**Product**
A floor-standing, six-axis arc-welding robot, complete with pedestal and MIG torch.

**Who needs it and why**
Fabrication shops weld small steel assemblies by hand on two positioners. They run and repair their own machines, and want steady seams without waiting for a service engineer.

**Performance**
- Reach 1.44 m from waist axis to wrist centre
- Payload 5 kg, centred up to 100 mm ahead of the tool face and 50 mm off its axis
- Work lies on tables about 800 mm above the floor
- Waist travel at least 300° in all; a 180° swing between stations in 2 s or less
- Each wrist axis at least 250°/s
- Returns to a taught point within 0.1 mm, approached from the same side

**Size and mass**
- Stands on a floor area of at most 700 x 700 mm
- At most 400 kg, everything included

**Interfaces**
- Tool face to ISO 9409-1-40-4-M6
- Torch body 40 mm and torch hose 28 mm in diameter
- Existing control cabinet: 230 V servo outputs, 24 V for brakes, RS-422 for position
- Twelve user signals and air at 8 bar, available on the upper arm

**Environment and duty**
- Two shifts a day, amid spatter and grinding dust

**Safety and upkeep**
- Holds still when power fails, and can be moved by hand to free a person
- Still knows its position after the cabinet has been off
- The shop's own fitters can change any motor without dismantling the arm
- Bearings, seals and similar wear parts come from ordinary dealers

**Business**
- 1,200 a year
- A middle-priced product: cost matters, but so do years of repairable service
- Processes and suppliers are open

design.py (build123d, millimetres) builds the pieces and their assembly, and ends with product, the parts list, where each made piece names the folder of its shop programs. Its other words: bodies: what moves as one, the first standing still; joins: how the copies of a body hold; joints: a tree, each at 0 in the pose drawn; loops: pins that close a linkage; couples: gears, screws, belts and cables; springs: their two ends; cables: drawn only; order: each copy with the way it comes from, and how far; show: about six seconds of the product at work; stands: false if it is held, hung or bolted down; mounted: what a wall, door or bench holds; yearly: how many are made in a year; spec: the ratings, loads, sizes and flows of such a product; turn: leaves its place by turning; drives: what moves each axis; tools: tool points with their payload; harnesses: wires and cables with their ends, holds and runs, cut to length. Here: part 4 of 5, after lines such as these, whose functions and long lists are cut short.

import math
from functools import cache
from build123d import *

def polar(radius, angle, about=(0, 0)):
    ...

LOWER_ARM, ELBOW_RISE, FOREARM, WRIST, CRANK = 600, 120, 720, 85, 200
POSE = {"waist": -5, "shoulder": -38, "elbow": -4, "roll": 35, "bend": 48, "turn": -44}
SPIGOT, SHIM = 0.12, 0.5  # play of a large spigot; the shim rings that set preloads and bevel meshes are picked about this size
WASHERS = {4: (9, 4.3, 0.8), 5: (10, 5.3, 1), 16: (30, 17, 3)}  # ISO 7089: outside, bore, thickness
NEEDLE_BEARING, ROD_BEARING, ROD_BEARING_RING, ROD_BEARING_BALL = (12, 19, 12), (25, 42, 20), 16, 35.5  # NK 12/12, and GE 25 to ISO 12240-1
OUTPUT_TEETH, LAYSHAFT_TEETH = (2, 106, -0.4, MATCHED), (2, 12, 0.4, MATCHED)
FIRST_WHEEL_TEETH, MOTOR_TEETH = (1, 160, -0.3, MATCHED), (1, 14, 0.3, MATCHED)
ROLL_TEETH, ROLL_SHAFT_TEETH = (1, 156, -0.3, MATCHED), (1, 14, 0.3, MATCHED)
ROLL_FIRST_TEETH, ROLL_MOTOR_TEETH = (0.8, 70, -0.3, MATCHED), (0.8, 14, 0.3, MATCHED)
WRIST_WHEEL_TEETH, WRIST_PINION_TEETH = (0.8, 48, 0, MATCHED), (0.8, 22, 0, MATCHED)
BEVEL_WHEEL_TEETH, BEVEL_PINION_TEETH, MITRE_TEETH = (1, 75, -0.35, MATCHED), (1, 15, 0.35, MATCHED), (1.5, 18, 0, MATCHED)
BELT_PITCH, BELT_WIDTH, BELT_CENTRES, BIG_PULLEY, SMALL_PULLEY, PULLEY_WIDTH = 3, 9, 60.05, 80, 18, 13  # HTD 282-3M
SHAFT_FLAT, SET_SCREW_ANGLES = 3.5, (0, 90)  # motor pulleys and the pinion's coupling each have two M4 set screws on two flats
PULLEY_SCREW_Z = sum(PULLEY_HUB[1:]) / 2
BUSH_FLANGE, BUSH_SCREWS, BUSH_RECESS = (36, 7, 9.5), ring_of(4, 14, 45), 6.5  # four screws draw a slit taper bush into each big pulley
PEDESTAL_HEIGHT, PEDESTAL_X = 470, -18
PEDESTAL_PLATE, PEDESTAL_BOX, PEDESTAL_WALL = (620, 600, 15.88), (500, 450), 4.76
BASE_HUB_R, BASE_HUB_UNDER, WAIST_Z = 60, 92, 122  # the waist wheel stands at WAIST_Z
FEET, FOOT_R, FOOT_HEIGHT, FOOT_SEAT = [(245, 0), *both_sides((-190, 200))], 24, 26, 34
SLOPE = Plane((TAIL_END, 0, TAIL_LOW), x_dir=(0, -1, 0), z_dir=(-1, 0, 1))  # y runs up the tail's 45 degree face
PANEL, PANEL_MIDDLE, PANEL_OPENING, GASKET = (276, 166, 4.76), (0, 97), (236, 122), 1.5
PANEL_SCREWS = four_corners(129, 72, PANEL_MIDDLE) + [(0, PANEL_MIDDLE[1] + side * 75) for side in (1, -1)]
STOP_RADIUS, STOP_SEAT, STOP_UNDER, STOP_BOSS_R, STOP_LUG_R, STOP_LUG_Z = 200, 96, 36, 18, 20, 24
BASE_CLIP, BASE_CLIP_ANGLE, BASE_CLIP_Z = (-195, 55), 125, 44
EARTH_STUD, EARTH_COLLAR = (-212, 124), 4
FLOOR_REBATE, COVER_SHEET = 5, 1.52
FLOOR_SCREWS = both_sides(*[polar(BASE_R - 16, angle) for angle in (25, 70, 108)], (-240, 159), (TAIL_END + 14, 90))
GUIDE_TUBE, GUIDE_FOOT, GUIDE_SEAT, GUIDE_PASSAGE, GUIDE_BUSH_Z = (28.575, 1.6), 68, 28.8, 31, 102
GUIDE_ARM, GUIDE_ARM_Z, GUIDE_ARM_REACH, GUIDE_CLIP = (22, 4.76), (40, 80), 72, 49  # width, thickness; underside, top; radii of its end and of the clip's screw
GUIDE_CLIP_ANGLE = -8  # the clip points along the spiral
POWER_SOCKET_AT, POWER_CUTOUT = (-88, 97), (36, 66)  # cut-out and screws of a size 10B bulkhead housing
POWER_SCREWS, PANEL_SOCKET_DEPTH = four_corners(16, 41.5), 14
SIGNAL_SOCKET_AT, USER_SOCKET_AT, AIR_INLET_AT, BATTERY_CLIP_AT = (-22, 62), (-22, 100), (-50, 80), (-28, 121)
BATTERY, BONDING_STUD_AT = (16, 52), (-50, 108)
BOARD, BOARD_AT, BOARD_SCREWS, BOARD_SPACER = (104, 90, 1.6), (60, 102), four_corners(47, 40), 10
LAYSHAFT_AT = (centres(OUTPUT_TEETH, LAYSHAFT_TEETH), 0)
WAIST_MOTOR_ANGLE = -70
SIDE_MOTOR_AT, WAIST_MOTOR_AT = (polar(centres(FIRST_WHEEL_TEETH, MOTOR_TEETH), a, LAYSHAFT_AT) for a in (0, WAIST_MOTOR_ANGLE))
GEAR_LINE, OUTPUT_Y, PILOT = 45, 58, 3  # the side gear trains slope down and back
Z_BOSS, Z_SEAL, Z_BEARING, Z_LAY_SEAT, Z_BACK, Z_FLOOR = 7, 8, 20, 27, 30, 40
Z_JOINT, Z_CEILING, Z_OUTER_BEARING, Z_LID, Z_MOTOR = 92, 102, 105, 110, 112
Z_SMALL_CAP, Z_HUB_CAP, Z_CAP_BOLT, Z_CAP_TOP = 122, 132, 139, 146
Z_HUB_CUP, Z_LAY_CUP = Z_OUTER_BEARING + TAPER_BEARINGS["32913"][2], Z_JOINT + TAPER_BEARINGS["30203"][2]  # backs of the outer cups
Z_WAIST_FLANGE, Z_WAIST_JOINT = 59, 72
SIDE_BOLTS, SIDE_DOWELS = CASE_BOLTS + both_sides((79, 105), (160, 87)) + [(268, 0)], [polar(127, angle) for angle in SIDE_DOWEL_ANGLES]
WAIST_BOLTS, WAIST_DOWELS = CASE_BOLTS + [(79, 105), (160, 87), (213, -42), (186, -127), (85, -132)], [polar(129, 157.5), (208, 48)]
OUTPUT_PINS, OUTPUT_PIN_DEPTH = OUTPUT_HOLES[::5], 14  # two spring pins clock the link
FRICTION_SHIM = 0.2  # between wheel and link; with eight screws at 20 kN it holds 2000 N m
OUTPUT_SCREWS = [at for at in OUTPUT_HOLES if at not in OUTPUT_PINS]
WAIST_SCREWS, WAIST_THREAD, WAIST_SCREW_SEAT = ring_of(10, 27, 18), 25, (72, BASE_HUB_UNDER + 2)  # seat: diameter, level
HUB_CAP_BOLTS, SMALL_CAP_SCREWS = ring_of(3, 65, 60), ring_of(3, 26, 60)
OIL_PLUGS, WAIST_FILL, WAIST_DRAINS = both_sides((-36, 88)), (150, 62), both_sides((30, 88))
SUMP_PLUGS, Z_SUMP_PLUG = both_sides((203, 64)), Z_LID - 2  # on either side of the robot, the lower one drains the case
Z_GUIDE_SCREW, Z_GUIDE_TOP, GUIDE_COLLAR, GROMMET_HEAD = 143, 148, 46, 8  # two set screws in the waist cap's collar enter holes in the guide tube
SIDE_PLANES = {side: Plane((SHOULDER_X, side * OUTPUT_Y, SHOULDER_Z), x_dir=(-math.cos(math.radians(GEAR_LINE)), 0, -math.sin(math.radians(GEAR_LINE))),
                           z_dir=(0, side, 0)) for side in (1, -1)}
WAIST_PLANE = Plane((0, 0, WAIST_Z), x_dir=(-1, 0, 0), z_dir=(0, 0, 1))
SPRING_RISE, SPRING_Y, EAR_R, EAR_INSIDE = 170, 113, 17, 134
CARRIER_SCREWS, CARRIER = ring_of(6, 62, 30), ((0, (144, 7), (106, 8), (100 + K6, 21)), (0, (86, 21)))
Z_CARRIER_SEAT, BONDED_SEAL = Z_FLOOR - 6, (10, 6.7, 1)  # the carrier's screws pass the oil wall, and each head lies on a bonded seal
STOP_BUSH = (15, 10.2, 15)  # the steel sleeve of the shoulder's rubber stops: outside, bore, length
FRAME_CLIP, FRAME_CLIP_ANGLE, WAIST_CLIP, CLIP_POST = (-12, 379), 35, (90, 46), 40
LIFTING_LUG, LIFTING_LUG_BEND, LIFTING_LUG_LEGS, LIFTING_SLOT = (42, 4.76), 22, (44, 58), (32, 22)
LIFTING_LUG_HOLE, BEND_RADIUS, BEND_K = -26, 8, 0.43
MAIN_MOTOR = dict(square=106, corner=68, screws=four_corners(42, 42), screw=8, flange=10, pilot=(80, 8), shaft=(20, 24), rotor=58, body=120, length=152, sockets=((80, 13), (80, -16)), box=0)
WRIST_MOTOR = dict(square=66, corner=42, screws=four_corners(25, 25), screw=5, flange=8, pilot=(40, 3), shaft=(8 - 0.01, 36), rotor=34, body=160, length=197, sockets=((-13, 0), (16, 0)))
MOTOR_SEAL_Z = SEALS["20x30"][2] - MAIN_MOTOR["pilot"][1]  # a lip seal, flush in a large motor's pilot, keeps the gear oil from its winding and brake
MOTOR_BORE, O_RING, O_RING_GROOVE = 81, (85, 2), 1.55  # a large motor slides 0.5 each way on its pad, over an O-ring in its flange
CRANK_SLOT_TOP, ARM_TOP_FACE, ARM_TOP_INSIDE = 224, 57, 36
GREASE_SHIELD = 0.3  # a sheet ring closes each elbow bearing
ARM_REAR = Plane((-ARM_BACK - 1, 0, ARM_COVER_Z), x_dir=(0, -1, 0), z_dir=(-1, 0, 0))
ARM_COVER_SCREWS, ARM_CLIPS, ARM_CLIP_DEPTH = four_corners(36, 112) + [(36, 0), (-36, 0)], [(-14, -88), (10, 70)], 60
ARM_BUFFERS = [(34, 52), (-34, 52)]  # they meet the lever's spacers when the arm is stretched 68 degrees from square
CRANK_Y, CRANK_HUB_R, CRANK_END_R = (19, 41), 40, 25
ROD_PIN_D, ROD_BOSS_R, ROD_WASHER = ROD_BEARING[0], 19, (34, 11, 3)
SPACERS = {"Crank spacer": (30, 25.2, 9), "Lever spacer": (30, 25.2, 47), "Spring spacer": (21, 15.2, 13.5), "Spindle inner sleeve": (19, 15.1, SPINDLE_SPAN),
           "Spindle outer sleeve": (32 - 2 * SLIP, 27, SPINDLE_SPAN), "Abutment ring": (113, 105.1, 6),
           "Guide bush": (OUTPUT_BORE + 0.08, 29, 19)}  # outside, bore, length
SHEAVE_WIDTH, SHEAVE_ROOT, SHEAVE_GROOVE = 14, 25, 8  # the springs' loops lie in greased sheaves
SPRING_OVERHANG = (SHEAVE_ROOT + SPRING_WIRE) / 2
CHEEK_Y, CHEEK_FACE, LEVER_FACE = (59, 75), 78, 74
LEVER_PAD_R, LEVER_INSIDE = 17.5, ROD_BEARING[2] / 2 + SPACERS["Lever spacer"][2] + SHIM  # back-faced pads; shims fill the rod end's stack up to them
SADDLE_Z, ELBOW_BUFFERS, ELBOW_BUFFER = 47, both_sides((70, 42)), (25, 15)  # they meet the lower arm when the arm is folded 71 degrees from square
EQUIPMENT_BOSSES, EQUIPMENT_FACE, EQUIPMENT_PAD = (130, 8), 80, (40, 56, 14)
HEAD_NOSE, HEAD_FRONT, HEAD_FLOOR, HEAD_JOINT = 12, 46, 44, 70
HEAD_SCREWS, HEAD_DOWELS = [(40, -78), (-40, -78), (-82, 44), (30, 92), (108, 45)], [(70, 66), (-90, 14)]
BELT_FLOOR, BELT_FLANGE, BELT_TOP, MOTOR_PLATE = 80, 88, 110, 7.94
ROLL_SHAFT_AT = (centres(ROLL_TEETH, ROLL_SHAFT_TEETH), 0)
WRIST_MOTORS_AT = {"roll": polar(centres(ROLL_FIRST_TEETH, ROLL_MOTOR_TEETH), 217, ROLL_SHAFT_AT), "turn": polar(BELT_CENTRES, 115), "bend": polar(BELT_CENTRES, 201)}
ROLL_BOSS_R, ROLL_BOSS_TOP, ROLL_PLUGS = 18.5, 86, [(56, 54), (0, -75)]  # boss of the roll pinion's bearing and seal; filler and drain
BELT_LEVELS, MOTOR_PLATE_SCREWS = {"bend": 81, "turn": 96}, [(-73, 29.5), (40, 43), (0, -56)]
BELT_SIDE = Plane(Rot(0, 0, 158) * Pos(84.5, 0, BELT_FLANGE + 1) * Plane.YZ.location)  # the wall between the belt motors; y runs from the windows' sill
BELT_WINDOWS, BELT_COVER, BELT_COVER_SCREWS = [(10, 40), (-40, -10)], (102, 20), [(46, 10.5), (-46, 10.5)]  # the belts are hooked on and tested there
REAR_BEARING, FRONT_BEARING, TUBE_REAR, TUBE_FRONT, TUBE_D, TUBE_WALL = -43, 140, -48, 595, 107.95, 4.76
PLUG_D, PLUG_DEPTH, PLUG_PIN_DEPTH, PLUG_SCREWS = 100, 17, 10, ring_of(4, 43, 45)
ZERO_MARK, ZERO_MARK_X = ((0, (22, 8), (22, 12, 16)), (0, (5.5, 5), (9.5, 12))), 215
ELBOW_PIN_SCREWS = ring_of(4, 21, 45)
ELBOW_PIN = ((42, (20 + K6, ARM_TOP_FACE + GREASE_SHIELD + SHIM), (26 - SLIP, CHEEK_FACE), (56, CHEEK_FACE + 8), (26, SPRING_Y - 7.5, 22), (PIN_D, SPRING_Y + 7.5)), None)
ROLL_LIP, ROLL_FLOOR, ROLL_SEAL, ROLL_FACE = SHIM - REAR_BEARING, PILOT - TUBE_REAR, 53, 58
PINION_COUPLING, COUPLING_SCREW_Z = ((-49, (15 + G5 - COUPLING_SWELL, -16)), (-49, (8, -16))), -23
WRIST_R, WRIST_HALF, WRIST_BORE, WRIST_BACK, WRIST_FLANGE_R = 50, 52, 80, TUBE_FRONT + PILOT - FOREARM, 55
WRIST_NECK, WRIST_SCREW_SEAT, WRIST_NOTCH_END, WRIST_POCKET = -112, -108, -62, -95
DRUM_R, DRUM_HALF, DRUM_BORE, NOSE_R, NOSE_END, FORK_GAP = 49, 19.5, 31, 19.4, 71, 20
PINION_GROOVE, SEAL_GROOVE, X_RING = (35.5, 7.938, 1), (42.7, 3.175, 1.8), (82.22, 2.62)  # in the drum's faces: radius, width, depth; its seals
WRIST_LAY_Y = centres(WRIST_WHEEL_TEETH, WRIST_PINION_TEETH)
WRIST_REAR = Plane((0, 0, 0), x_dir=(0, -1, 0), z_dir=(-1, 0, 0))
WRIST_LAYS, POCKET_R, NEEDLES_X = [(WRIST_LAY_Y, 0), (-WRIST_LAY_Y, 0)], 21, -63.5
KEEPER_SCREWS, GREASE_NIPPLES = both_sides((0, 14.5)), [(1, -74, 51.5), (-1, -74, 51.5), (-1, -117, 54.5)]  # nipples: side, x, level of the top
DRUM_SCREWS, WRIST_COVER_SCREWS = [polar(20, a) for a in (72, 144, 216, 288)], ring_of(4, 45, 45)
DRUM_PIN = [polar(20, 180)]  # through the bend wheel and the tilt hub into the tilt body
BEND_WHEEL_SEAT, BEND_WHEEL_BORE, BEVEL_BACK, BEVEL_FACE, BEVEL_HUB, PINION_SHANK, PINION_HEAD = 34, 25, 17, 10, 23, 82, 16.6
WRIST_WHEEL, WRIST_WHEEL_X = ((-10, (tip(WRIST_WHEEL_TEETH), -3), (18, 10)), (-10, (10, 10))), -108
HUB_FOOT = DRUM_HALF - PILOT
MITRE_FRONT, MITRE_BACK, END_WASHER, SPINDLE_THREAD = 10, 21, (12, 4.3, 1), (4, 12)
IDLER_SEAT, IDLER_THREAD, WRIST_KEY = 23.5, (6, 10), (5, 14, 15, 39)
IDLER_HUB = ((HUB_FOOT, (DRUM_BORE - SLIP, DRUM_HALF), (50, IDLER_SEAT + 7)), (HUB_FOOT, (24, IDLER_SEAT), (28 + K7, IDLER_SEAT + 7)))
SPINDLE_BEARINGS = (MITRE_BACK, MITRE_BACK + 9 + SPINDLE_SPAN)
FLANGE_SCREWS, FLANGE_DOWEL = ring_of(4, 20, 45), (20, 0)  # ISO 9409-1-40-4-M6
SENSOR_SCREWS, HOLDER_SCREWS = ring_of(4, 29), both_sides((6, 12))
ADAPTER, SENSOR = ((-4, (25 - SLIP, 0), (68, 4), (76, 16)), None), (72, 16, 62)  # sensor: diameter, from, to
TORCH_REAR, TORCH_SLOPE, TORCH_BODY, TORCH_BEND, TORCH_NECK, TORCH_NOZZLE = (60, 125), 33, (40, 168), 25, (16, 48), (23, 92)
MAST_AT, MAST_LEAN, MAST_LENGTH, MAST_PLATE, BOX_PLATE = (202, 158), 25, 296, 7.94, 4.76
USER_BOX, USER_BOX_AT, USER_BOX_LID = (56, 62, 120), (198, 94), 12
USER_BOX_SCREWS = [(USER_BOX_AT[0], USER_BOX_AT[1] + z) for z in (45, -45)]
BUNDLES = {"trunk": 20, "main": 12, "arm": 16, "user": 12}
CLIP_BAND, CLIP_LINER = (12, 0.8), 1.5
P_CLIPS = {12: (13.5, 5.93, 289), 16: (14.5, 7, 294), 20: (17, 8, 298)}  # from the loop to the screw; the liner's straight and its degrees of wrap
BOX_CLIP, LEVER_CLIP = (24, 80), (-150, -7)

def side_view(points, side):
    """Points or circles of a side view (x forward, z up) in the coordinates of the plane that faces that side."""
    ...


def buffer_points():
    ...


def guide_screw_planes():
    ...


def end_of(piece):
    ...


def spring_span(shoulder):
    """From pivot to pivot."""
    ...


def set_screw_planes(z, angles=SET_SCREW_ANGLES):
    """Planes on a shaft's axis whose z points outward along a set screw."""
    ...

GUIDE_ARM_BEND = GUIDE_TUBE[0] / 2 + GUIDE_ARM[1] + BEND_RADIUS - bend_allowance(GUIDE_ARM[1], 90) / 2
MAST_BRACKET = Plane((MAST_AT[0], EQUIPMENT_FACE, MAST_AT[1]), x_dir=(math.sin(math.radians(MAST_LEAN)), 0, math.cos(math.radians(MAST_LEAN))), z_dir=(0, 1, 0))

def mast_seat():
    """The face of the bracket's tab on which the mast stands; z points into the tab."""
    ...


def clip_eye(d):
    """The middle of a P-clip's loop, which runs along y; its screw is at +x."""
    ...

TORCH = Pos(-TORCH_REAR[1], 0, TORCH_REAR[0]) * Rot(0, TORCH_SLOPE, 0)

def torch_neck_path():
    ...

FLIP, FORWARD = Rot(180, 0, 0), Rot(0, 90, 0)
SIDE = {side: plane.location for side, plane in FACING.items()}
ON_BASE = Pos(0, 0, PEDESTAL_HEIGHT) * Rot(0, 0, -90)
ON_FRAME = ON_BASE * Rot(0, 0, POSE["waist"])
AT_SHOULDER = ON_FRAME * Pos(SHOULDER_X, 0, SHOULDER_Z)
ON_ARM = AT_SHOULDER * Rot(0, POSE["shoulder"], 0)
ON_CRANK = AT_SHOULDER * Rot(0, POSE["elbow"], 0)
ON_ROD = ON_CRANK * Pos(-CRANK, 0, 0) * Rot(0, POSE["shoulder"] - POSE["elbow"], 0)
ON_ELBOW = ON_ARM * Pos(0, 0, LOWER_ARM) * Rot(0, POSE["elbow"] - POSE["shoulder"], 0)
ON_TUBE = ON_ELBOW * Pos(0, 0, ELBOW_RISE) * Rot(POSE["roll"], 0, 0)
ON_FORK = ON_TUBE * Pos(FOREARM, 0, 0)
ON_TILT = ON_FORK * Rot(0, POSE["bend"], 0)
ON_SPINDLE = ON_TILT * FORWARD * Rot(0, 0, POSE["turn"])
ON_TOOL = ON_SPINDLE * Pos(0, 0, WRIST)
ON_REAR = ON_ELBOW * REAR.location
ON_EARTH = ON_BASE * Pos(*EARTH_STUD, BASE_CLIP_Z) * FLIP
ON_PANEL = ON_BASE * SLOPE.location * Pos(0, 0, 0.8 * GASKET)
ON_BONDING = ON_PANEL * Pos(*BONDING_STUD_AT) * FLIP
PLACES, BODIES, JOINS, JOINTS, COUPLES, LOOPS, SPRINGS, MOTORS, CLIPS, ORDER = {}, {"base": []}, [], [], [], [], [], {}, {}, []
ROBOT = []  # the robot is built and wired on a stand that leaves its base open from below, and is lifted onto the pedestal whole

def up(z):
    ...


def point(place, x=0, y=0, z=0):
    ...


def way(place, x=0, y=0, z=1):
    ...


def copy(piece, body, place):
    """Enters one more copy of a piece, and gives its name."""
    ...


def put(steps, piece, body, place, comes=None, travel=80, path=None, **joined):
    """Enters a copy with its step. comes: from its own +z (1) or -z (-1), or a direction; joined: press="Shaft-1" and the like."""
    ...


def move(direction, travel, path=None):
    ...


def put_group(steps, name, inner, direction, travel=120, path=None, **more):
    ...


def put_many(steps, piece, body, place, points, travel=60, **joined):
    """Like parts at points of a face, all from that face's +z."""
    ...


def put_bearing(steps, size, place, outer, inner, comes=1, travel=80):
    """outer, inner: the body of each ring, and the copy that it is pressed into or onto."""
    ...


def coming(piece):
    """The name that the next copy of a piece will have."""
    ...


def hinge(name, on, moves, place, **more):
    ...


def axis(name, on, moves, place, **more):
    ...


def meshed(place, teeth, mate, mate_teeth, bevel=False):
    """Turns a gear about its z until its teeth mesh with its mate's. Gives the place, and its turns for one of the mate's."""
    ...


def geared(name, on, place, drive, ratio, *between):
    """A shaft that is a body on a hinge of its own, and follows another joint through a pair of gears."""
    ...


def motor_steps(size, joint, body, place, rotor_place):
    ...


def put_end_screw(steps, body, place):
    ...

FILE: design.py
def put_set_screws(steps, body, place, z):
    for plane in set_screw_planes(z):
        put(steps, "Set screw M4x4", body, place * plane.location * up(SHAFT_FLAT + 4), 1, 20)


def put_clip(steps, name, d, body, place, travel=30, aside=0, on_plate=False):
    """A P-clip under a screw at that place; its loop lies toward the place's +x."""
    loop, seat = place * Pos(P_CLIPS[d][0], 0) * Rot(0, 0, 180), place * up(2 * CLIP_BAND[1] + 0.2)
    names = [copy(f"P-clip {d} {piece}", body, loop) for piece in ("band", "liner")]
    CLIPS[name] = {"by": names[1], "at": point(loop * clip_eye(d)), "along": way(place, 0, 1, 0)}
    steps.append({"put": names, **move(way(place), travel, aside and [way(place, z=4), way(place, -aside, 0, 0), way(place, z=travel)])})
    if on_plate:
        put(steps, "Washer M5", body, seat, path=[way(place, -3, 0, 0), way(place, z=travel)])
        put(steps, "Cap screw M5x8", body, seat * up(WASHERS[5][2]), 1, travel)
    else:
        put(steps, "Cap screw M5x10", body, seat, 1, travel)


axis("waist", "base", "frame", ON_BASE * up(WAIST_Z + Z_FLOOR))
axis("shoulder", "frame", "lower arm", AT_SHOULDER * SIDE[1], after={"elbow": -POSE["elbow"]})
# The elbow's angle is the crank's. The controller also limits the angle between crank and lower arm, which a range can't say
axis("elbow", "frame", "crank", AT_SHOULDER * SIDE[1], after={"shoulder": -POSE["shoulder"]})
hinge("elbow pivot", "lower arm", "elbow housing", ON_ELBOW * SIDE[1])
hinge("rod pivot", "crank", "rod", ON_ROD * SIDE[1])
LOOPS.append({"between": ["rod", "elbow housing"], "at": point(ON_ELBOW, -CRANK), "axis": way(ON_ELBOW, 0, 1, 0)})
axis("roll", "elbow housing", "forearm", ON_TUBE * FORWARD)
axis("bend", "forearm", "tilt body", ON_FORK * SIDE[1])
axis("turn", "tilt body", "tool", ON_SPINDLE * up(SPINDLE_BEARINGS[1]))


def build_pedestal():
    steps, middle, thick = [], ON_BASE * Pos(PEDESTAL_X, 0, -PEDESTAL_HEIGHT / 2), PEDESTAL_PLATE[2]
    floor = middle * up(-PEDESTAL_HEIGHT / 2)
    foot = put(steps, "Pedestal foot", "base", floor)
    walls = [put(steps, piece, "base", middle * Rot(0, 0, angle) * SIDE[-1] * up(span / 2 - PEDESTAL_WALL), 1, weld=foot)  # MAG fillet welds
             for piece, span, angle in (("Pedestal side", PEDESTAL_BOX[1], 0), ("Pedestal side", PEDESTAL_BOX[1], 180),
                                        ("Pedestal end", PEDESTAL_BOX[0], 90), ("Pedestal end", PEDESTAL_BOX[0], 270))]
    top = put(steps, "Pedestal top", "base", ON_BASE * up(-thick), 1)
    JOINS.extend([[top, wall, "weld"] for wall in walls] + [[side, end, "weld"] for side in walls[:2] for end in walls[2:]])
    ORDER.extend(steps)


def build_base():
    base = put(ROBOT, "Base", "base", ON_BASE)
    put(ROBOT, "Stop pin", "base", ON_BASE * Pos(STOP_RADIUS, 0, STOP_SEAT), 1, press=base)
    put(ROBOT, "Guide bush", "base", ON_BASE * up(GUIDE_BUSH_Z), 1, press=base)
    put_clip(ROBOT, "base", BUNDLES["trunk"], "base", ON_BASE * Pos(*BASE_CLIP, BASE_CLIP_Z) * Rot(0, 0, BASE_CLIP_ANGLE) * FLIP, 90)
    put(ROBOT, "Earth stud", "base", ON_EARTH, 1, 90)


def build_connector_plate():
    steps, outside = [], ON_PANEL * up(PANEL[2])
    put(steps, "Connector plate", "base", ON_PANEL)
    put(steps, "Earth stud", "base", ON_BONDING, 1)
    put(steps, "Power socket", "base", outside * Pos(*POWER_SOCKET_AT), 1)
    put_many(steps, "Cap screw M4x8", "base", outside * Pos(*POWER_SOCKET_AT, 4), POWER_SCREWS)
    for piece, at, d in (("Signal socket", SIGNAL_SOCKET_AT, 20), ("Signal socket", USER_SOCKET_AT, 20), ("Air inlet", AIR_INLET_AT, 12)):
        put(steps, piece, "base", outside * Pos(*at), 1)
        put(steps, f"Panel nut M{d}", "base", ON_PANEL * Pos(*at) * FLIP, 1)
    clip = ON_PANEL * Pos(*BATTERY_CLIP_AT) * Rot(0, 0, 90) * FLIP
    put_clip(steps, "battery", BATTERY[0], "base", clip, on_plate=True)
    cell = clip * Pos(P_CLIPS[BATTERY[0]][0], 0) * clip_eye(BATTERY[0]) * SIDE[1] * up(-17)
    put(steps, "Battery", "base", cell, path=[way(cell, z=25), way(clip, z=60)], clamp=CLIPS["battery"]["by"])
    board = ON_PANEL * Pos(*BOARD_AT) * FLIP
    put_many(steps, "Board spacer", "base", board, BOARD_SCREWS)
    put(steps, "Measuring board", "base", board * up(BOARD_SPACER), 1)
    put_many(steps, "Cap screw M3x8", "base", board * up(BOARD_SPACER + BOARD[2]), BOARD_SCREWS)
    put(ROBOT, "Panel gasket", "base", ON_BASE * SLOPE.location, 1)
    put_group(ROBOT, "connector plate", steps, way(ON_PANEL))
    put_many(ROBOT, "Button screw M5x12", "base", outside, PANEL_SCREWS)


def close_base():
    for stud in (ON_EARTH, ON_BONDING):  # both stand on bare metal, and their nuts on the earth wires' rings
        put(ROBOT, "Nut M5", "base", stud * up(EARTH_COLLAR + 0.8), 1, 160)
    floor = ON_BASE * up(FLOOR_REBATE) * FLIP
    steps = []
    cover = put(steps, "Bottom cover", "base", floor)
    put(steps, "Glide sheet", "base", ON_BASE * up(FLOOR_REBATE), 1, glue=cover)  # by transfer tape
    put_group(ROBOT, "bottom cover", steps, way(floor), 80)
    put_many(ROBOT, "Button screw M5x12", "base", floor * up(COVER_SHEET), FLOOR_SCREWS)


class Gearbox:
    """One of the three like gear trains in the frame. sense: 1 if its wheel, seen from the frame, turns forward about its z as the joint's angle grows, -1 if backward."""

    def __init__(self, joint, plane, driven, wheel_place, sense, motor_at, motor_angle):
        self.joint, self.place, self.driven, self.wheel_place = joint, ON_FRAME * plane.location, driven, wheel_place
        self.out, self.lay = way(self.place), f"{joint} layshaft"
        self.wheel_piece, self.shim_piece = ("Waist wheel", "Waist friction shim") if joint == "waist" else ("Output wheel", "Friction shim")
        self.wheel, self.shaft, self.first = coming(self.wheel_piece), coming("Layshaft"), coming("First wheel")
        self.on_lay, self.motor = self.place * Pos(*LAYSHAFT_AT), self.place * Pos(*motor_at, Z_MOTOR) * Rot(0, 0, motor_angle)
        self.lay_place, ratio = meshed(self.on_lay, LAYSHAFT_TEETH, wheel_place, OUTPUT_TEETH)
        geared(self.lay, "frame", self.lay_place * up(Z_FLOOR), joint, sense * ratio, self.shaft, self.wheel)
        self.rotor_place, ratio = meshed(self.motor, MOTOR_TEETH, self.lay_place, FIRST_WHEEL_TEETH)
        geared(f"{joint} rotor", "frame", self.rotor_place, self.lay, ratio, coming("Motor pinion"), self.first)

    def inner_bearings(self, steps, housing):
        put(steps, "Seal 70x90", "frame", self.place * up(Z_SEAL), 1, 120, press=housing)
        put(steps, "Bearing 32914 outer", "frame", self.place * up(Z_BEARING), 1, 120, press=housing)
        put(steps, "Bearing 30203 outer", "frame", self.on_lay * up(Z_LAY_SEAT), 1, 120, press=housing)

    def gears(self, steps, comes):
        """Wheel and layshaft get their cones on the press, are rolled into mesh in a lifting fixture, and go in together."""
        pair, inner = [], []
        put(pair, self.wheel_piece, self.driven, self.wheel_place)
        put(pair, "Bearing 32914 inner", self.driven, self.place * up(Z_BEARING), -1, press=self.wheel)
        if self.joint != "waist":
            put_many(pair, "Spring pin 10x26", self.driven, self.wheel_place * up(OUTPUT_PIN_DEPTH - 1) * FLIP, OUTPUT_PINS, press=self.wheel)
        put(pair, self.shim_piece, self.driven, self.wheel_place * up(-FRICTION_SHIM), -1)
        put(inner, "Layshaft", self.lay, self.lay_place)
        put(inner, "Key 6x6x14", self.lay, self.lay_place, way(self.lay_place, 1, 0, 0), 20)
        put(inner, "First wheel", self.lay, self.lay_place, 1, press=self.shaft)
        for cone in (up(Z_LAY_SEAT), up(Z_LAY_CUP) * FLIP):
            put(inner, "Bearing 30203 inner", self.lay, self.on_lay * cone, -1, press=self.shaft)
        put_group(pair, self.lay, inner, way(self.place, 1, 0, 0))
        put_group(steps, f"{self.joint} gears", pair, way(self.place, z=comes), 175)

    def output_screws(self, steps):
        put_many(steps, "Cap screw M8x150", self.driven, self.wheel_place * up(Z_HUB_CAP), OUTPUT_SCREWS, 170)

    def outer_bearings(self, steps, housing):
        put(steps, "Bearing 32913 inner", self.driven, self.place * up(Z_HUB_CUP) * FLIP, -1, press=self.wheel)
        put(steps, "Bearing 32913 outer", "frame", self.place * up(Z_HUB_CUP) * FLIP, -1, press=housing)
        put(steps, "Bearing 30203 outer", "frame", self.on_lay * up(Z_LAY_CUP) * FLIP, -1, press=housing)
        put(steps, "Shim 32x40", "frame", self.on_lay * up(Z_LAY_CUP), 1)
        put(steps, "Small cap", "frame", self.on_lay, 1)
        put_many(steps, "Cap screw M4x12", "frame", self.on_lay * up(Z_SMALL_CAP + 4), SMALL_CAP_SCREWS)

    def cap(self, steps, piece):
        inner = []
        cap = put(inner, piece, "frame", self.place)
        put(inner, "Seal 65x80", "frame", self.place * up(Z_HUB_CAP - 1) * FLIP, 1, press=cap)
        put(steps, "Shim 80x90", "frame", self.place * up(Z_HUB_CUP), 1, 40)
        put_group(steps, f"{self.joint} cap", inner, self.out, 40)
        put_many(steps, "Hexagon bolt M8x20", "frame", self.place * up(Z_CAP_BOLT), HUB_CAP_BOLTS, 40)

    def drive(self, steps):
        inner = motor_steps("Waist" if self.joint == "waist" else "Main", self.joint, "frame", self.motor, self.rotor_place)
        put(inner, "Seal 20x30", "frame", self.motor * up(MOTOR_SEAL_Z) * FLIP, 1, press=MOTORS[self.joint]["stator"])
        # The motor's maker presses the pinion into the bare rotor, before the motor is closed
        put(inner, "Motor pinion", f"{self.joint} rotor", self.rotor_place, -1, press=MOTORS[self.joint]["rotor"])
        put(inner, "O-ring", "frame", self.motor * up(O_RING_GROOVE / 2), -1)
        put_group(steps, f"{self.joint} motor", inner, self.out, 60)
        for x, y in MAIN_MOTOR["screws"]:
            put(steps, "Cap screw M8x20", "frame", self.motor * Pos(x, y, MAIN_MOTOR["flange"]), path=[way(self.motor, z=60), way(self.motor, 0, y, 0)])


def build_cable_guide(cap):
    """Tube and arm go in from below and turn with the frame, so that the harness passes the waist without twist."""
    steps = []
    tube = put(steps, "Guide tube", "frame", ON_FRAME)
    put(steps, "Guide arm", "frame", ON_FRAME * Pos(GUIDE_ARM_BEND, 0, GUIDE_ARM_Z[0]) * Rot(0, 0, 180), way(ON_FRAME, 1, 0, 0), weld=tube)  # TIG, along both sides
    put_clip(steps, "guide", BUNDLES["trunk"], "frame", ON_FRAME * Pos(GUIDE_CLIP, 0, GUIDE_ARM_Z[0]) * Rot(0, 0, GUIDE_CLIP_ANGLE) * FLIP, on_plate=True)
    put_group(ROBOT, "cable guide", steps, way(cap, z=-1), 280)
    for plane in guide_screw_planes():
        put(ROBOT, "Set screw M5x10", "frame", cap * plane.location * up(GUIDE_COLLAR / 2), 1, 20)
    put(ROBOT, "Grommet", "frame", cap, 1, 30, press=tube)


def build_waist():
    box = Gearbox("waist", WAIST_PLANE, "base", ON_BASE * up(WAIST_Z), -1, WAIST_MOTOR_AT, WAIST_MOTOR_ANGLE)
    steps, inner = [], []
    frame = put(steps, "Frame", "frame", ON_FRAME)
    put_many(steps, "Dowel 8x16", "frame", box.place * up(Z_WAIST_JOINT + 8) * FLIP, [(x, -y) for x, y in WAIST_DOWELS], press=frame)
    box.gears(steps, -1)
    cover = put(inner, "Waist cover", "frame", box.place)  # all gear covers are set in liquid gasket
    box.inner_bearings(inner, cover)
    put_many(inner, "Oil plug", "frame", box.place * up(Z_BACK + 2) * FLIP, WAIST_DRAINS)
    put_group(steps, "waist cover", inner, way(box.place, z=-1))
    put_many(steps, "Cap screw M8x25", "frame", box.place * up(Z_WAIST_FLANGE + 2) * FLIP, [(x, -y) for x, y in WAIST_BOLTS])
    put(steps, "Seal 70x90", "frame", box.place * up(Z_OUTER_BEARING - 11), 1, press=frame)  # the top bearing lies above the oil, packed with grease between two seals
    box.outer_bearings(steps, frame)
    put(steps, "Oil plug", "frame", box.place * Pos(*WAIST_FILL, Z_LID + 5), 1)
    wall = ON_FRAME * SIDE[-1] * up(-OUTPUT_Y - Z_BACK)
    for side in SIDE:
        for at in side_view(buffer_points(), side):
            stop = ON_FRAME * SIDE[side] * Pos(*at, -OUTPUT_Y - Z_BACK)
            steps.append({"put": [copy("Stop bush sleeve", "frame", stop), copy("Stop bush rubber", "frame", stop * up(0.5))], **move(way(stop), 40)})
            put(steps, "Cap screw M10x25", "frame", stop * up(STOP_BUSH[2]), 1, 40)
    put_group(ROBOT, "frame", steps, box.out)
    put_many(ROBOT, "Cap screw M10x50", "base", ON_BASE * up(WAIST_SCREW_SEAT[1]) * FLIP, WAIST_SCREWS, 100)
    box.cap(ROBOT, "Waist cap")
    build_cable_guide(box.place)
    for bundle, foot in (("arm", wall * Pos(*FRAME_CLIP) * Rot(0, 0, FRAME_CLIP_ANGLE - 90)), ("main", box.place * Pos(*WAIST_CLIP, Z_HUB_CAP) * Rot(0, 0, -70))):
        put(ROBOT, "Clip post", "frame", foot, 1, 40)
        put_clip(ROBOT, f"frame {bundle}", BUNDLES[bundle], "frame", foot * up(CLIP_POST))
    box.drive(ROBOT)


def build_lower_arm():
    steps, inner, right = [], [], ON_FRAME * SIDE_PLANES[-1].location
    arm = put(steps, "Lower arm", "lower arm", ON_ARM)
    put(steps, "Crank", "crank", ON_CRANK * SIDE[-1], path=[way(ON_CRANK, 0, 21, 0), way(ON_CRANK, -200, 0, -60)])
    carrier = put(inner, "Bearing carrier", "frame", right * up(Z_BOSS) * FLIP)
    put_bearing(inner, "61820", right * up(Z_BOSS) * FLIP * up(8), ("lower arm", arm), ("frame", carrier))
    put_group(steps, "support bearing", inner, way(right), 40)
    for number, side in enumerate(SIDE.values(), 1):
        face = ON_ARM * up(LOWER_ARM) * side * up(ARM_TOP_FACE)
        put(steps, "Bearing 32004 outer", "lower arm", face * up(-15), 1, press=arm)
        put(steps, "Bearing 32004 inner", "elbow housing", face * up(-15), 1, press=f"Elbow pin-{number}")
        put(steps, "Grease shield", "elbow housing", face, 1)
    for name, at in zip(("arm low", "arm high"), ARM_CLIPS):
        put_clip(steps, name, BUNDLES["arm"], "lower arm", ON_ARM * ARM_REAR.location * Pos(*at, -ARM_CLIP_DEPTH) * Rot(0, 0, 180 * (at[0] < 0)), 140, aside=20)
    put_group(ROBOT, "lower arm", steps, way(ON_FRAME, 0.3, 0, 1), 300)
    build_side_gearbox("shoulder", 1, "lower arm", ON_ARM)
    # The carrier has no pilot: it takes its place from the arm, which now turns in the shoulder's bearings, and is only then screwed tight.
    put_many(ROBOT, "Bonded seal M6", "frame", right * up(Z_CARRIER_SEAT), CARRIER_SCREWS)
    put_many(ROBOT, "Cap screw M6x35", "frame", right * up(Z_CARRIER_SEAT + BONDED_SEAL[2]), CARRIER_SCREWS)
    build_side_gearbox("elbow", -1, "crank", ON_CRANK)


def build_side_gearbox(joint, side, driven, link):
    box = Gearbox(joint, SIDE_PLANES[side], driven, link * SIDE[side] * up(OUTPUT_Y), side, SIDE_MOTOR_AT, 0)
    box.inner_bearings(ROBOT, "Frame-1")
    box.gears(ROBOT, 1)
    box.output_screws(ROBOT)
    put_many(ROBOT, "Dowel 8x16", "frame", box.place * up(Z_JOINT - 8), SIDE_DOWELS, press="Frame-1")
    cover = put(ROBOT, "Gear cover", "frame", box.place, 1)
    put_many(ROBOT, "Cap screw M8x25", "frame", box.place * up(Z_CEILING), SIDE_BOLTS)
    box.outer_bearings(ROBOT, cover)
    box.cap(ROBOT, "Hub cap")
    put_many(ROBOT, "Oil plug", "frame", box.place * up(Z_SUMP_PLUG), SUMP_PLUGS)
    box.drive(ROBOT)
    put_many(ROBOT, "Oil plug", "frame", box.place * up(Z_SMALL_CAP - 2), OIL_PLUGS)


def build_spindle(steps):
    inner, along = [], ON_TILT * FORWARD
    flange = put(inner, "Tool flange", "tool", ON_SPINDLE)
    seats = ("tilt body", "Tilt body-1"), ("tool", flange)
    put(inner, "Spindle nut", "tilt body", along, -1)  # it is screwed home as the spindle goes in
    put_bearing(inner, "6002", along * up(SPINDLE_BEARINGS[1]), *seats, -1)
    put(inner, "Spindle inner sleeve", "tool", along * up(SPINDLE_BEARINGS[0] + 9), -1)
    put(inner, "Spindle outer sleeve", "tilt body", along * up(SPINDLE_BEARINGS[0] + 9), -1)
    put_bearing(inner, "6002", along * up(SPINDLE_BEARINGS[0]), *seats, -1)
    put(inner, "Shim 27x32", "tilt body", along * up(SPINDLE_BEARINGS[0] - SHIM), -1)
    gear = put(inner, "Mitre gear", "tool", ON_SPINDLE, -1, press=flange)
    end = ON_SPINDLE * up(MITRE_FRONT) * FLIP
    put(inner, "Large washer M4", "tool", end, 1)
    put(inner, "Button screw M4x12", "tool", end * up(END_WASHER[2]), 1)
    put_group(steps, "spindle", inner, way(along))
    return gear


def build_wrist_layshaft(steps, joint, side, wheel_place, drive, wheel):
    """The shaft and spur wheel between a drive shaft and a bevel wheel. Gives the places of its bevel pinion and of the drive shaft's pinion."""
    body, inner, apex = f"{joint} layshaft", [], ON_FORK * Pos(0, side * WRIST_LAY_Y, 0) * FORWARD
    pinion_place, ratio = meshed(apex * FLIP, BEVEL_PINION_TEETH, wheel_place, BEVEL_WHEEL_TEETH, bevel=True)
    shaft = put(inner, "Wrist layshaft", body, apex * Rot(0, 0, 90))
    put_bearing(inner, "6000", apex * up(WRIST_POCKET), ("forearm", "Wrist fork-1"), (body, shaft), -1)
    put_group(steps, body, inner, way(apex))
    spur_place = apex * up(WRIST_WHEEL_X) * Rot(90 - 90 * side, 0, 90)
    spur = put(steps, "Wrist wheel", body, spur_place, way(apex, z=-1))
    put(steps, "Spring pin 3x18", body, spur_place * SIDE[1] * up(-9), 1, 30, press=spur)
    geared(body, "forearm", apex * up(WRIST_POCKET + 4), drive, -ratio, shaft.replace("Wrist layshaft", "Bevel pinion"), wheel)
    shaft_place, ratio = meshed(ON_FORK * FORWARD, WRIST_PINION_TEETH, spur_place, WRIST_WHEEL_TEETH)
    geared(f"{joint} shaft", "forearm", shaft_place * up(WRIST_POCKET), body, side * ratio, f"{joint.title()} pinion-1", spur)
    return pinion_place, shaft_place


def build_wrist_gearing(steps, fork, wheels):
    """The spur stages are built on their keeper and go into the fork as one. Gives the place of the pinion on the outer drive shaft."""
    inner, shaft, rear = [], [], ON_FORK * WRIST_REAR.location
    put_many(steps, "Needle bearing", "forearm", rear * up(-NEEDLES_X - NEEDLE_BEARING[2]), WRIST_LAYS, 90, press=fork)
    put(inner, "Bearing keeper", "forearm", rear * up(-WRIST_POCKET))
    # The wrist is a differential: bending carries the idler round, and rolling both drive shafts, and the controller turns the motors to match.
    turn = build_wrist_layshaft(inner, "turn", -1, wheels[-1], "idler", "Bevel wheel-1")
    put(shaft, "Turn pinion", "turn shaft", turn[1], 1, press=put(shaft, "Inner shaft", "turn shaft", ON_TUBE * FORWARD))
    put_group(inner, "inner shaft", shaft, way(rear), 60)
    put_bearing(inner, "687", ON_FORK * FORWARD * up(WRIST_POCKET), ("forearm", fork), ("turn shaft", "Inner shaft-1"))
    bend = build_wrist_layshaft(inner, "bend", 1, wheels[1], "bend", "Bend wheel-1")
    put_group(steps, "spur stages", inner, way(rear))
    put_many(steps, "Cap screw M4x8", "forearm", rear * up(COVER_SHEET - WRIST_POCKET), KEEPER_SCREWS)
    for number, (joint, side, place) in enumerate((("turn", -1, turn[0]), ("bend", 1, bend[0])), 1):  # pressed home with the shaft's rear end on an anvil
        put(steps, "Bevel pinion", f"{joint} layshaft", place, path=[way(rear, z=-44), way(ON_FORK, 0, side * 60, 0)], press=f"Wrist layshaft-{number}")
    return bend[1]

def build_wrist():
    """Gives the wrist's steps, and the place of the pinion on the outer drive shaft."""
    steps, inner, left, right = [], [], ON_TILT * SIDE[1], ON_TILT * SIDE[-1]
    fork = put(steps, "Wrist fork", "forearm", ON_FORK)
    idler_place, ratio = meshed(right, MITRE_TEETH, ON_SPINDLE, MITRE_TEETH, bevel=True)
    wheels = {-1: idler_place * up(WRIST_LAY_Y), 1: left * up(WRIST_LAY_Y)}
    bend_place = build_wrist_gearing(steps, fork, wheels)
    put(inner, "Tilt body", "tilt body", ON_TILT)
    for face in (left, right):
        put(inner, "X-ring", "tilt body", face * up(DRUM_HALF - SEAL_GROOVE[2]), 1)
    put_group(steps, "tilt body", inner, way(ON_FORK, 1, 0, 0))  # between two fitting foils, which guard its seals
    mitre = build_spindle(steps)
    inner = []
    hub = put(inner, "Tilt hub", "tilt body", left)
    put_bearing(inner, "6800", left * up(HUB_FOOT + 1), ("tilt body", hub), ("idler", "Idler shaft-1"), -1)
    put_group(steps, "tilt hub", inner, way(left))
    put(steps, "Bend wheel", "tilt body", wheels[1], 1)
    put_many(steps, "Spring pin 5x32", "tilt body", left * up(DRUM_HALF - 8), DRUM_PIN, press=hub)
    put_many(steps, "Cap screw M5x30", "tilt body", wheels[1] * up(BEVEL_BACK - 5), DRUM_SCREWS)
    inner = []
    idler = put(inner, "Idler shaft", "idler", idler_place)
    geared("idler", "tilt body", idler_place * up(DRUM_HALF), "turn", ratio, put(inner, "Mitre gear", "idler", idler_place, -1, press=idler), mitre)
    put(inner, "Shim 15x21", "idler", right * up(IDLER_SEAT - SHIM), 1)
    seat = []
    put_bearing(seat, "6902", right * up(IDLER_SEAT), ("tilt body", put(seat, "Idler hub", "tilt body", right)), ("idler", idler))
    put_group(inner, "idler hub", seat, way(right))  # on the press, with the shaft's far end on an anvil
    put_group(steps, "idler", inner, way(right))
    put_many(steps, "Cap screw M4x12", "tilt body", right * up(DRUM_HALF + 4), DRUM_SCREWS)
    # The bevel wheel and the cover's bearing are drawn on by a bolt in the idler's end, so that no force passes the mitres.
    # The shims in the covers set the bend wheel's mesh and take up the end play; the one under the other wheel then sets its mesh.
    put(steps, "Shim 15x21", "idler", right * up(end_of(IDLER_HUB)), 1)
    put(steps, "Key 5x5x14", "idler", idler_place, path=[way(idler_place, 6, 0, 0), way(idler_place, z=60)])
    put(steps, "Bevel wheel", "idler", wheels[-1], 1, press=idler)
    for side, body, shaft in ((-1, "idler", idler), (1, "tilt body", hub)):
        face, inner = ON_FORK * SIDE[side], []
        cover = put(inner, "Wrist cover", "forearm", face)
        put(inner, "Shim 22x28", "forearm", face * up(55), -1)
        put_bearing(inner, "6902", face * up(48), ("forearm", cover), (body, shaft), -1)
        put_group(steps, f"{body} cover", inner, way(face))
        put_many(steps, "Cap screw M3x10", "forearm", face * up(WRIST_HALF + 3.5), WRIST_COVER_SCREWS)
        put(steps, "End plug", "forearm", face * up(57), 1, press=cover)
    for side, x, top in GREASE_NIPPLES:
        put(steps, "Grease nipple", "forearm", ON_FORK * SIDE[side] * Pos(x, 0, top), 1, 30, press=fork)
    return steps, bend_place


def build_forearm(steps, bend_place, seats):
    inner, along = [], ON_TUBE * FORWARD
    tube = put(inner, "Forearm tube", "forearm", along)
    for end, join in ((along * up(TUBE_REAR) * FLIP, "glue"), (along * up(TUBE_FRONT), "press")):
        plug = put(inner, "Tube plug", "forearm", end, 1, **{join: tube})
        for side in SIDE.values():
            put(inner, "Spring pin 5x16", "forearm", end * up(-PLUG_PIN_DEPTH) * side * up(36), 1, 30, press=plug)
        if plug == "Tube plug-2":
            put(inner, "Outer shaft", "bend shaft", along, 1, 720)
        put_bearing(inner, "6902", end * up(PILOT - 7), ("forearm", plug), ("bend shaft", "Outer shaft-1"))
    put(inner, "Bend pinion", "bend shaft", bend_place, 1, press="Outer shaft-1")
    mark = ON_TUBE * Pos(ZERO_MARK_X, 0, TUBE_D / 2)
    put(inner, "Zero mark", "forearm", mark, 1)
    put(inner, "Cap screw M5x10", "forearm", mark * up(ZERO_MARK[1][1][1]), 1)
    put(inner, "Abutment ring", "forearm", along * up(FRONT_BEARING + 13), -1, 280)
    put_bearing(inner, "61821", along * up(FRONT_BEARING), *seats, -1, 280)
    put_group(steps, "forearm", inner, way(along), 300)


def build_wrist_drives(steps):
    housing, pair, inner, wheel_place = ("elbow housing", "Elbow housing-1"), [], [], ON_TUBE * WRIST_REAR.location
    on_shaft, on_roll_motor = ON_REAR * Pos(*ROLL_SHAFT_AT), ON_REAR * Pos(*WRIST_MOTORS_AT["roll"])
    put(steps, "Shim 105x112", "forearm", wheel_place * up(-REAR_BEARING), 1, 100)
    wheel = put(pair, "Roll wheel", "forearm", wheel_place)  # its floor is set on the plug in liquid gasket
    put(pair, "Seal 15x26", "forearm", wheel_place * up(ROLL_SEAL), 1, 100, press=wheel)
    shaft_place, ratio = meshed(on_shaft, ROLL_SHAFT_TEETH, wheel_place, ROLL_TEETH)
    shaft = put(inner, "Roll shaft", "roll layshaft", shaft_place)
    first = put(inner, "Roll first wheel", "roll layshaft", shaft_place, 1, press=shaft)
    geared("roll layshaft", "elbow housing", shaft_place * up(HEAD_FLOOR), "roll", -ratio, shaft, wheel)
    # Both bearings go onto the shaft on the press, with its other end on an anvil.
    put_bearing(inner, "608", on_shaft * up(HEAD_FLOOR - 7), housing, ("roll layshaft", shaft), -1)
    put_bearing(inner, "608", on_shaft * up(HEAD_JOINT), ("elbow housing", coming("Belt housing")), ("roll layshaft", shaft))
    put_group(pair, "roll layshaft", inner, way(ON_REAR, 1, 0, 0))
    put_group(steps, "roll gears", pair, way(ON_REAR))  # wheel and layshaft go in together, in mesh
    put_many(steps, "Cap screw M6x16", "forearm", wheel_place * up(ROLL_FACE), PLUG_SCREWS)
    put_many(steps, "Dowel 5x14", "elbow housing", ON_REAR * up(HEAD_JOINT - 7), HEAD_DOWELS, press=housing[1])
    inner = []
    box = put(inner, "Belt housing", "elbow housing", ON_REAR)
    put_bearing(inner, "6902", on_roll_motor * up(HEAD_JOINT), ("elbow housing", box), ("roll rotor", None), -1)
    for seat in (ON_REAR * up(BELT_FLOOR - 1), on_roll_motor * up(ROLL_BOSS_TOP - 1)):
        put(inner, "Seal 15x26", "elbow housing", seat * FLIP, -1, press=box)
    put_many(inner, "Oil plug", "elbow housing", ON_REAR * up(BELT_FLANGE - 2), ROLL_PLUGS)
    put_group(steps, "belt housing", inner, way(ON_REAR))
    put_many(steps, "Cap screw M5x20", "elbow housing", ON_REAR * up(BELT_FLANGE - 7), HEAD_SCREWS)
    belts = {}
    for joint, shaft in (("bend", "Outer shaft-1"), ("turn", "Inner shaft-1")):
        x, y = WRIST_MOTORS_AT[joint]
        level = ON_REAR * up(BELT_LEVELS[joint])
        pulley, bush = (copy(f"{joint.title()} {piece}", f"{joint} shaft", level) for piece in ("pulley", "taper bush"))
        steps.append({"put": [pulley, bush], **move(way(level), 80)})
        JOINS.append([bush, shaft, "clamp"])
        put_many(steps, "Cap screw M3x8", f"{joint} shaft", level * up(BUSH_FLANGE[2]), BUSH_SCREWS)
        belts[joint] = pulley, copy("Belt", "elbow housing", level * up((PULLEY_WIDTH - BELT_WIDTH) / 2) * Rot(0, 0, math.degrees(math.atan2(y, x))))
        steps.append({"put": [belts[joint][1]], "in_place": "wound"})  # an endless belt, slipped over its pulley
    inner = []
    motor_plate = put(inner, "Motor plate", "elbow housing", ON_REAR * up(BELT_TOP))
    put_bearing(inner, "607", ON_REAR * up(BELT_TOP), ("elbow housing", motor_plate), ("turn shaft", None), -1)
    put_group(steps, "motor plate", inner, way(ON_REAR))
    put_many(steps, "Cap screw M6x20", "elbow housing", ON_REAR * up(BELT_TOP + MOTOR_PLATE), MOTOR_PLATE_SCREWS)
    for joint, at in WRIST_MOTORS_AT.items():
        place, rotor, path = ON_REAR * Pos(*at, BELT_TOP + MOTOR_PLATE), f"{joint} rotor", None
        if joint in belts:
            inner = motor_steps("Wrist", joint, "elbow housing", place, place)
            level = ON_REAR * Pos(*at, BELT_LEVELS[joint])
            small = put(inner, "Motor pulley", rotor, level, -1)
            put_set_screws(inner, rotor, level, PULLEY_SCREW_Z)
            hinge(rotor, "elbow housing", rotor, place * FLIP)
            COUPLES.append({"follows": rotor, "drive": f"{joint} shaft", "between": [small, belts[joint][0]], "belt": belts[joint][1]})
            path = [way(place, z=3.5), way(place, -at[0] / 12, -at[1] / 12, 0), way(place, z=220)]  # its pulley enters the slack belt 5 nearer the centre
        else:
            rotor_place, ratio = meshed(place, ROLL_MOTOR_TEETH, shaft_place, ROLL_FIRST_TEETH)
            inner = motor_steps("Wrist", joint, "elbow housing", place, rotor_place)
            pair = []
            coupling = put(pair, "Pinion coupling", rotor, rotor_place)
            geared(rotor, "elbow housing", rotor_place, "roll layshaft", ratio, put(pair, "Roll pinion", rotor, rotor_place, -1, press=coupling), first)
            put_group(inner, "roll pinion", pair, way(ON_REAR, z=-1))
            put_set_screws(inner, rotor, rotor_place, COUPLING_SCREW_Z)
        put_group(steps, f"{joint} motor", inner, way(ON_REAR), path=path)
        seat = place * up(WRIST_MOTOR["flange"])
        put_many(steps, "Washer M4", "elbow housing", seat, WRIST_MOTOR["screws"], 220)
        put_many(steps, "Cap screw M4x16", "elbow housing", seat * up(WASHERS[4][2]), WRIST_MOTOR["screws"], 220)
    put(steps, "Belt cover", "elbow housing", ON_REAR * BELT_SIDE.location, 1)
    put_many(steps, "Button screw M4x10", "elbow housing", ON_REAR * BELT_SIDE.location * up(COVER_SHEET), BELT_COVER_SCREWS)


def build_upper_arm():
    steps, (wrist, bend_place) = [], build_wrist()
    housing = put(steps, "Elbow housing", "elbow housing", ON_ELBOW)
    seats = ("elbow housing", housing), ("forearm", "Forearm tube-1")
    build_forearm(steps, bend_place, seats)
    put(steps, "Seal 105x125", "elbow housing", ON_REAR * up(-REAR_BEARING - 25), 1, 100, press=housing)  # over a fitting sleeve
    put_bearing(steps, "61821", ON_REAR * up(-REAR_BEARING - 13), *seats)
    put_group(steps, "wrist", wrist, way(ON_FORK, 1, 0, 0), 760)  # its flange and covers are set in liquid gasket
    for y, z in PLUG_SCREWS:
        seat = ON_FORK * Pos(WRIST_SCREW_SEAT, y, z) * FORWARD
        put(steps, "Cap screw M6x25", "forearm", seat, path=[way(seat, z=30), way(ON_FORK, 0, y, z)])
    build_wrist_drives(steps)
    put_many(steps, "Elbow buffer", "elbow housing", ON_ELBOW * up(SADDLE_Z) * FLIP, ELBOW_BUFFERS)
    put_clip(steps, "lever", BUNDLES["arm"], "elbow housing", ON_ELBOW * SIDE[-1] * Pos(*LEVER_CLIP, CHEEK_Y[0]) * Rot(0, 0, 72) * FLIP)
    put_group(ROBOT, "upper arm", steps, way(ON_ELBOW), 200)
    for side in SIDE.values():
        steps = []
        pin = put(steps, "Elbow pin", "elbow housing", ON_ELBOW * side)
        put(steps, "Shim 20x26", "elbow housing", ON_ELBOW * side * up(ARM_TOP_FACE + GREASE_SHIELD), -1)
        put_group(ROBOT, pin, steps, way(ON_ELBOW * side))
        put_many(ROBOT, "Cap screw M5x12", "elbow housing", ON_ELBOW * side * up(CHEEK_FACE + 3), ELBOW_PIN_SCREWS)


def close_lower_arm():
    seat = ON_ARM * ARM_REAR.location
    put(ROBOT, "Arm cover", "lower arm", seat, 1, 40)
    put_many(ROBOT, "Button screw M4x10", "lower arm", seat * up(COVER_SHEET), ARM_COVER_SCREWS, 30)
    put_many(ROBOT, "Buffer", "lower arm", seat * up(COVER_SHEET), ARM_BUFFERS, 30)


def build_rod():
    steps, eyes = [], (ON_ROD * SIDE[-1], ON_ROD * up(LOWER_ARM) * SIDE[1])
    tube = put(steps, "Rod tube", "rod", ON_ROD)
    names = [put(steps, "Rod eye", "rod", eye, way(eye, 0, -1, 0), weld=tube) for eye in eyes]  # TIG, in a jig
    for eye, name, pin in zip(eyes, names, (("crank", None), ("elbow housing", None))):  # the pins' screws clamp the inner rings
        put_bearing(steps, "GE25", eye, ("rod", name), pin)
    low, high, half = ON_CRANK * Pos(-CRANK, 0, 0), ON_ELBOW * Pos(-CRANK, 0, 0), ROD_BEARING[2] / 2
    put(steps, "Crank spacer", "crank", low * SIDE[-1] * up(half), 1)
    for side in SIDE.values():
        put(steps, "Lever spacer", "elbow housing", high * side * up(half), 1)
        put(steps, "Shim 25x35", "elbow housing", high * side * up(LEVER_INSIDE - SHIM), 1)
    put_group(ROBOT, "rod", steps, way(ON_ELBOW, -1, 0, 0), 200)
    for piece, body, place, head, face in (("Crank pin", "crank", low, half, CRANK_Y[1]), ("Lever pin", "elbow housing", high, LEVER_FACE, LEVER_FACE)):
        put(ROBOT, piece, body, place * SIDE[-1] * up(-head), -1, head + face + 10)
        put(ROBOT, "Heavy washer M10", body, place * SIDE[-1] * up(face), 1, 18)
        put(ROBOT, "Hexagon bolt M10x20", body, place * SIDE[-1] * up(face + ROD_WASHER[2]), 1, 24)


def build_spring(side):
    pivot, steps = AT_SHOULDER * up(SPRING_RISE), []
    forward, rise = polar(LOWER_ARM, 90 - POSE["shoulder"], (0, -SPRING_RISE))
    low = pivot * Pos(0, side * SPRING_Y, 0) * Rot(0, math.degrees(math.atan2(forward, rise)), 0)
    high = low * up(spring_span(POSE["shoulder"]))
    spring = put(steps, "Balancing spring", "lower arm", low * up(-SPRING_OVERHANG))
    for body, place, inward in (("frame", low, 3), ("elbow housing", high, -3)):
        put(steps, "Spring sheave", body, place * SIDE[side], path=[way(low, z=inward), way(low, 0, 50, 0)])
    put_group(ROBOT, spring, steps, way(pivot, 0, side, 0), turn={"at": point(high), "axis": way(pivot, 0, 1, 0), "angle": -12})
    face = pivot * SIDE[side]
    put(ROBOT, "Spring spacer", "frame", face * up(EAR_INSIDE - SPACERS["Spring spacer"][2]), way(pivot, 1, 0, 1))
    put(ROBOT, "Spring pin", "frame", face * up(SPRING_Y - SHEAVE_WIDTH / 2), -1, 60, press="Frame-1")
    lug = pivot * Plane((0, side * (OUTPUT_Y + Z_JOINT), -LIFTING_LUG_HOLE), x_dir=(0, 0, 1), z_dir=(0, side, 0)).location
    put(ROBOT, "Lifting lug", "frame", lug, 1)
    put(ROBOT, "Hexagon bolt M8x16", "frame", lug * Pos(LIFTING_LUG_HOLE, 0, LIFTING_LUG[1]), 1)
    put_end_screw(ROBOT, "elbow housing", ON_ELBOW * SIDE[side] * up(end_of(ELBOW_PIN)))
    SPRINGS.append({"copy": spring, "from": ["frame", point(low)], "to": ["elbow housing", point(high)]})


ON_MAST = ON_ELBOW * MAST_BRACKET.location * mast_seat().location * FLIP
ON_SADDLE = ON_MAST * up(MAST_LENGTH) * Rot(0, 0, -90)
ON_USER_BOX = ON_ELBOW * SIDE[-1] * Pos(*USER_BOX_AT, EQUIPMENT_FACE + BOX_PLATE)
ON_NOZZLE = ON_TOOL * TORCH * Pos(torch_neck_path() @ 1) * Rot(0, TORCH_BEND, 0)


def build_equipment():
    steps, body, bosses = [], "elbow housing", [(x, ELBOW_RISE) for x in EQUIPMENT_BOSSES]
    right = ON_ELBOW * SIDE[-1] * up(EQUIPMENT_FACE)
    put(steps, "Box bracket", body, right)
    put(steps, "User box", body, ON_USER_BOX, 1)
    put_many(steps, "Cap screw M5x12", body, right * FLIP, side_view(USER_BOX_SCREWS, 1))
    put_clip(steps, "box", BUNDLES["user"], body, right * Pos(*BOX_CLIP, BOX_PLATE) * Rot(0, 0, -90), on_plate=True)
    put_group(ROBOT, "user box", steps, way(right))
    steps = []
    put(steps, "Mast bracket", body, ON_ELBOW * MAST_BRACKET.location)
    put(steps, "Hose mast", body, ON_MAST, 1)
    put(steps, "Cap screw M10x25", body, ON_MAST * FLIP * up(MAST_PLATE), 1, 40)
    put(steps, "Hose saddle", body, ON_SADDLE, 1)
    put_group(ROBOT, "hose mast", steps, way(right, z=-1))
    for side, thickness, bolt in ((1, MAST_PLATE, "Hexagon bolt M8x20"), (-1, BOX_PLATE, "Hexagon bolt M8x16")):
        put_many(ROBOT, bolt, body, ON_ELBOW * SIDE[side] * up(EQUIPMENT_FACE + thickness), side_view(bosses, side))


def install_robot():
    put_group(ORDER, "robot", ROBOT, way(ON_BASE))
    for x, y in FEET:
        for piece, z in (("Washer M16", FOOT_HEIGHT), ("Hexagon bolt M16x45", FOOT_HEIGHT + WASHERS[16][2])):
            put(ORDER, piece, "base", ON_BASE * Pos(x, y, z), path=[way(ON_BASE, z=50), way(ON_BASE, 2 * max(x, 0), 2 * y, 0)])


def build_torch():
    put(ORDER, "Dowel 6x16", "tool", ON_TOOL * Pos(*FLANGE_DOWEL, -8), 1, press="Tool flange-1")
    put(ORDER, "Torch adapter", "tool", ON_TOOL, 1)
    put_many(ORDER, "Cap screw M6x16", "tool", ON_TOOL * up(8), FLANGE_SCREWS)
    put(ORDER, "Collision sensor", "tool", ON_TOOL, 1)
    put_many(ORDER, "Cap screw M5x20", "tool", ON_TOOL * up(SENSOR[1] + 10), SENSOR_SCREWS, 90)
    holder = put(ORDER, "Torch holder", "tool", ON_TOOL, 1)
    put_many(ORDER, "Cap screw M6x20", "tool", ON_TOOL * up(SENSOR[2] + 12), HOLDER_SCREWS, 30)
    torch = [copy("Torch", "tool", ON_TOOL * TORCH), copy("Nozzle", "tool", ON_NOZZLE)]
    JOINS.append([torch[0], holder, "clamp"])
    ORDER.append({"put": torch, "from": way(ON_TOOL * TORCH), "travel": 160})


build_pedestal()
build_base()
build_waist()
build_lower_arm()
build_upper_arm()
build_equipment()
close_lower_arm()
build_rod()
build_spring(1)
build_spring(-1)
build_connector_plate()
close_base()
install_robot()
build_torch()


# Motors: three phases of up to 230 V from the cabinet's servo drives, 3.5 A (axes 1 to 3) or 1.2 A (axes 4 to 6), by the power socket and AWG20.
# Earth: from the socket's leading PE contact to a splice, and from there to the base, the connector plate and each motor's case.
# Brakes: 24 V 0.6 A each from the cabinet's brake contactor, by the power socket and a splice; each has its own return.
# The cabinet's stop chains drop motors and brakes together. It holds the fuses of motors, brakes (4 A) and user signals.
# Brake release: a box with a 24 V pack is plugged into the power socket instead of the cabinet. It feeds pin 25, and each of its six buttons closes one brake's return.
# Whatever breaks the brakes' feed, each coil's current dies in the suppressor in its own motor, and the contact sees 37 V at most.
# Motor temperature: the six PTC sensors lie in one loop to the cabinet, by the power socket and AWG26.
# Measuring board: 24 V 0.2 A and RS-422 from the cabinet, by the first signal socket. Without them, it pulses and reads the resolvers from a 3.6 V battery.
# Resolvers: a 4 kHz carrier from the board's two exciters, on mains and battery alike, and sine and cosine back to its multiplexers. Each has a plug of its own and a
# cable of three twisted pairs, whose screen has a drain wire to the board's ground.
# User: twelve signals of 50 V 0.25 A by the second signal socket, and air at 8 bar, to the box on the upper arm.
HOST_NETS = ("+24V", "GND", "TX+", "TX-", "RX+", "RX-")
RESOLVER_HEADERS = {"J1": (11, (1, 2, 3)), "J2": (12, (4, 5, 6))}  # pins in a row, axes
CORE_COLOURS = "white brown green yellow grey pink blue red black violet orange turquoise".split()


def resolver_pins(number):
    """The nets of one axis's resolver by the pins of its header; each signal lies opposite its return, and the screen comes last."""
    header, column = divmod(number - 1, 3)
    ways = RESOLVER_HEADERS[f"J{header + 1}"][0]
    pairs = (f"EXC{header + 1}", "GND"), (f"SIN{number}", "MID"), (f"COS{number}", "MID")
    return {3 * column + k + row * ways: name for k, pair in enumerate(pairs, 1) for row, name in enumerate(pair)} | {(10, 11, ways + 10)[column]: "GND"}


def plugged(on, by, place, **more):
    return {"on": on, "by": by, "at": point(place), "out": way(place), "row": way(place, 1, 0, 0), **more}


def behind_panel(at):
    return ON_PANEL * Pos(*at, PANEL[2] - PANEL_SOCKET_DEPTH) * FLIP


def panel_socket(name, by, at, **more):
    return plugged("Connector plate-1", by, behind_panel(at), drawn=name, fitted_in_place=True, **more)


def led(place, *points):
    return [point(place, *at) for at in points]


def breakout(body, place, at, along):
    return {"body": body, "at": point(place, *at), "along": way(place, *along)}
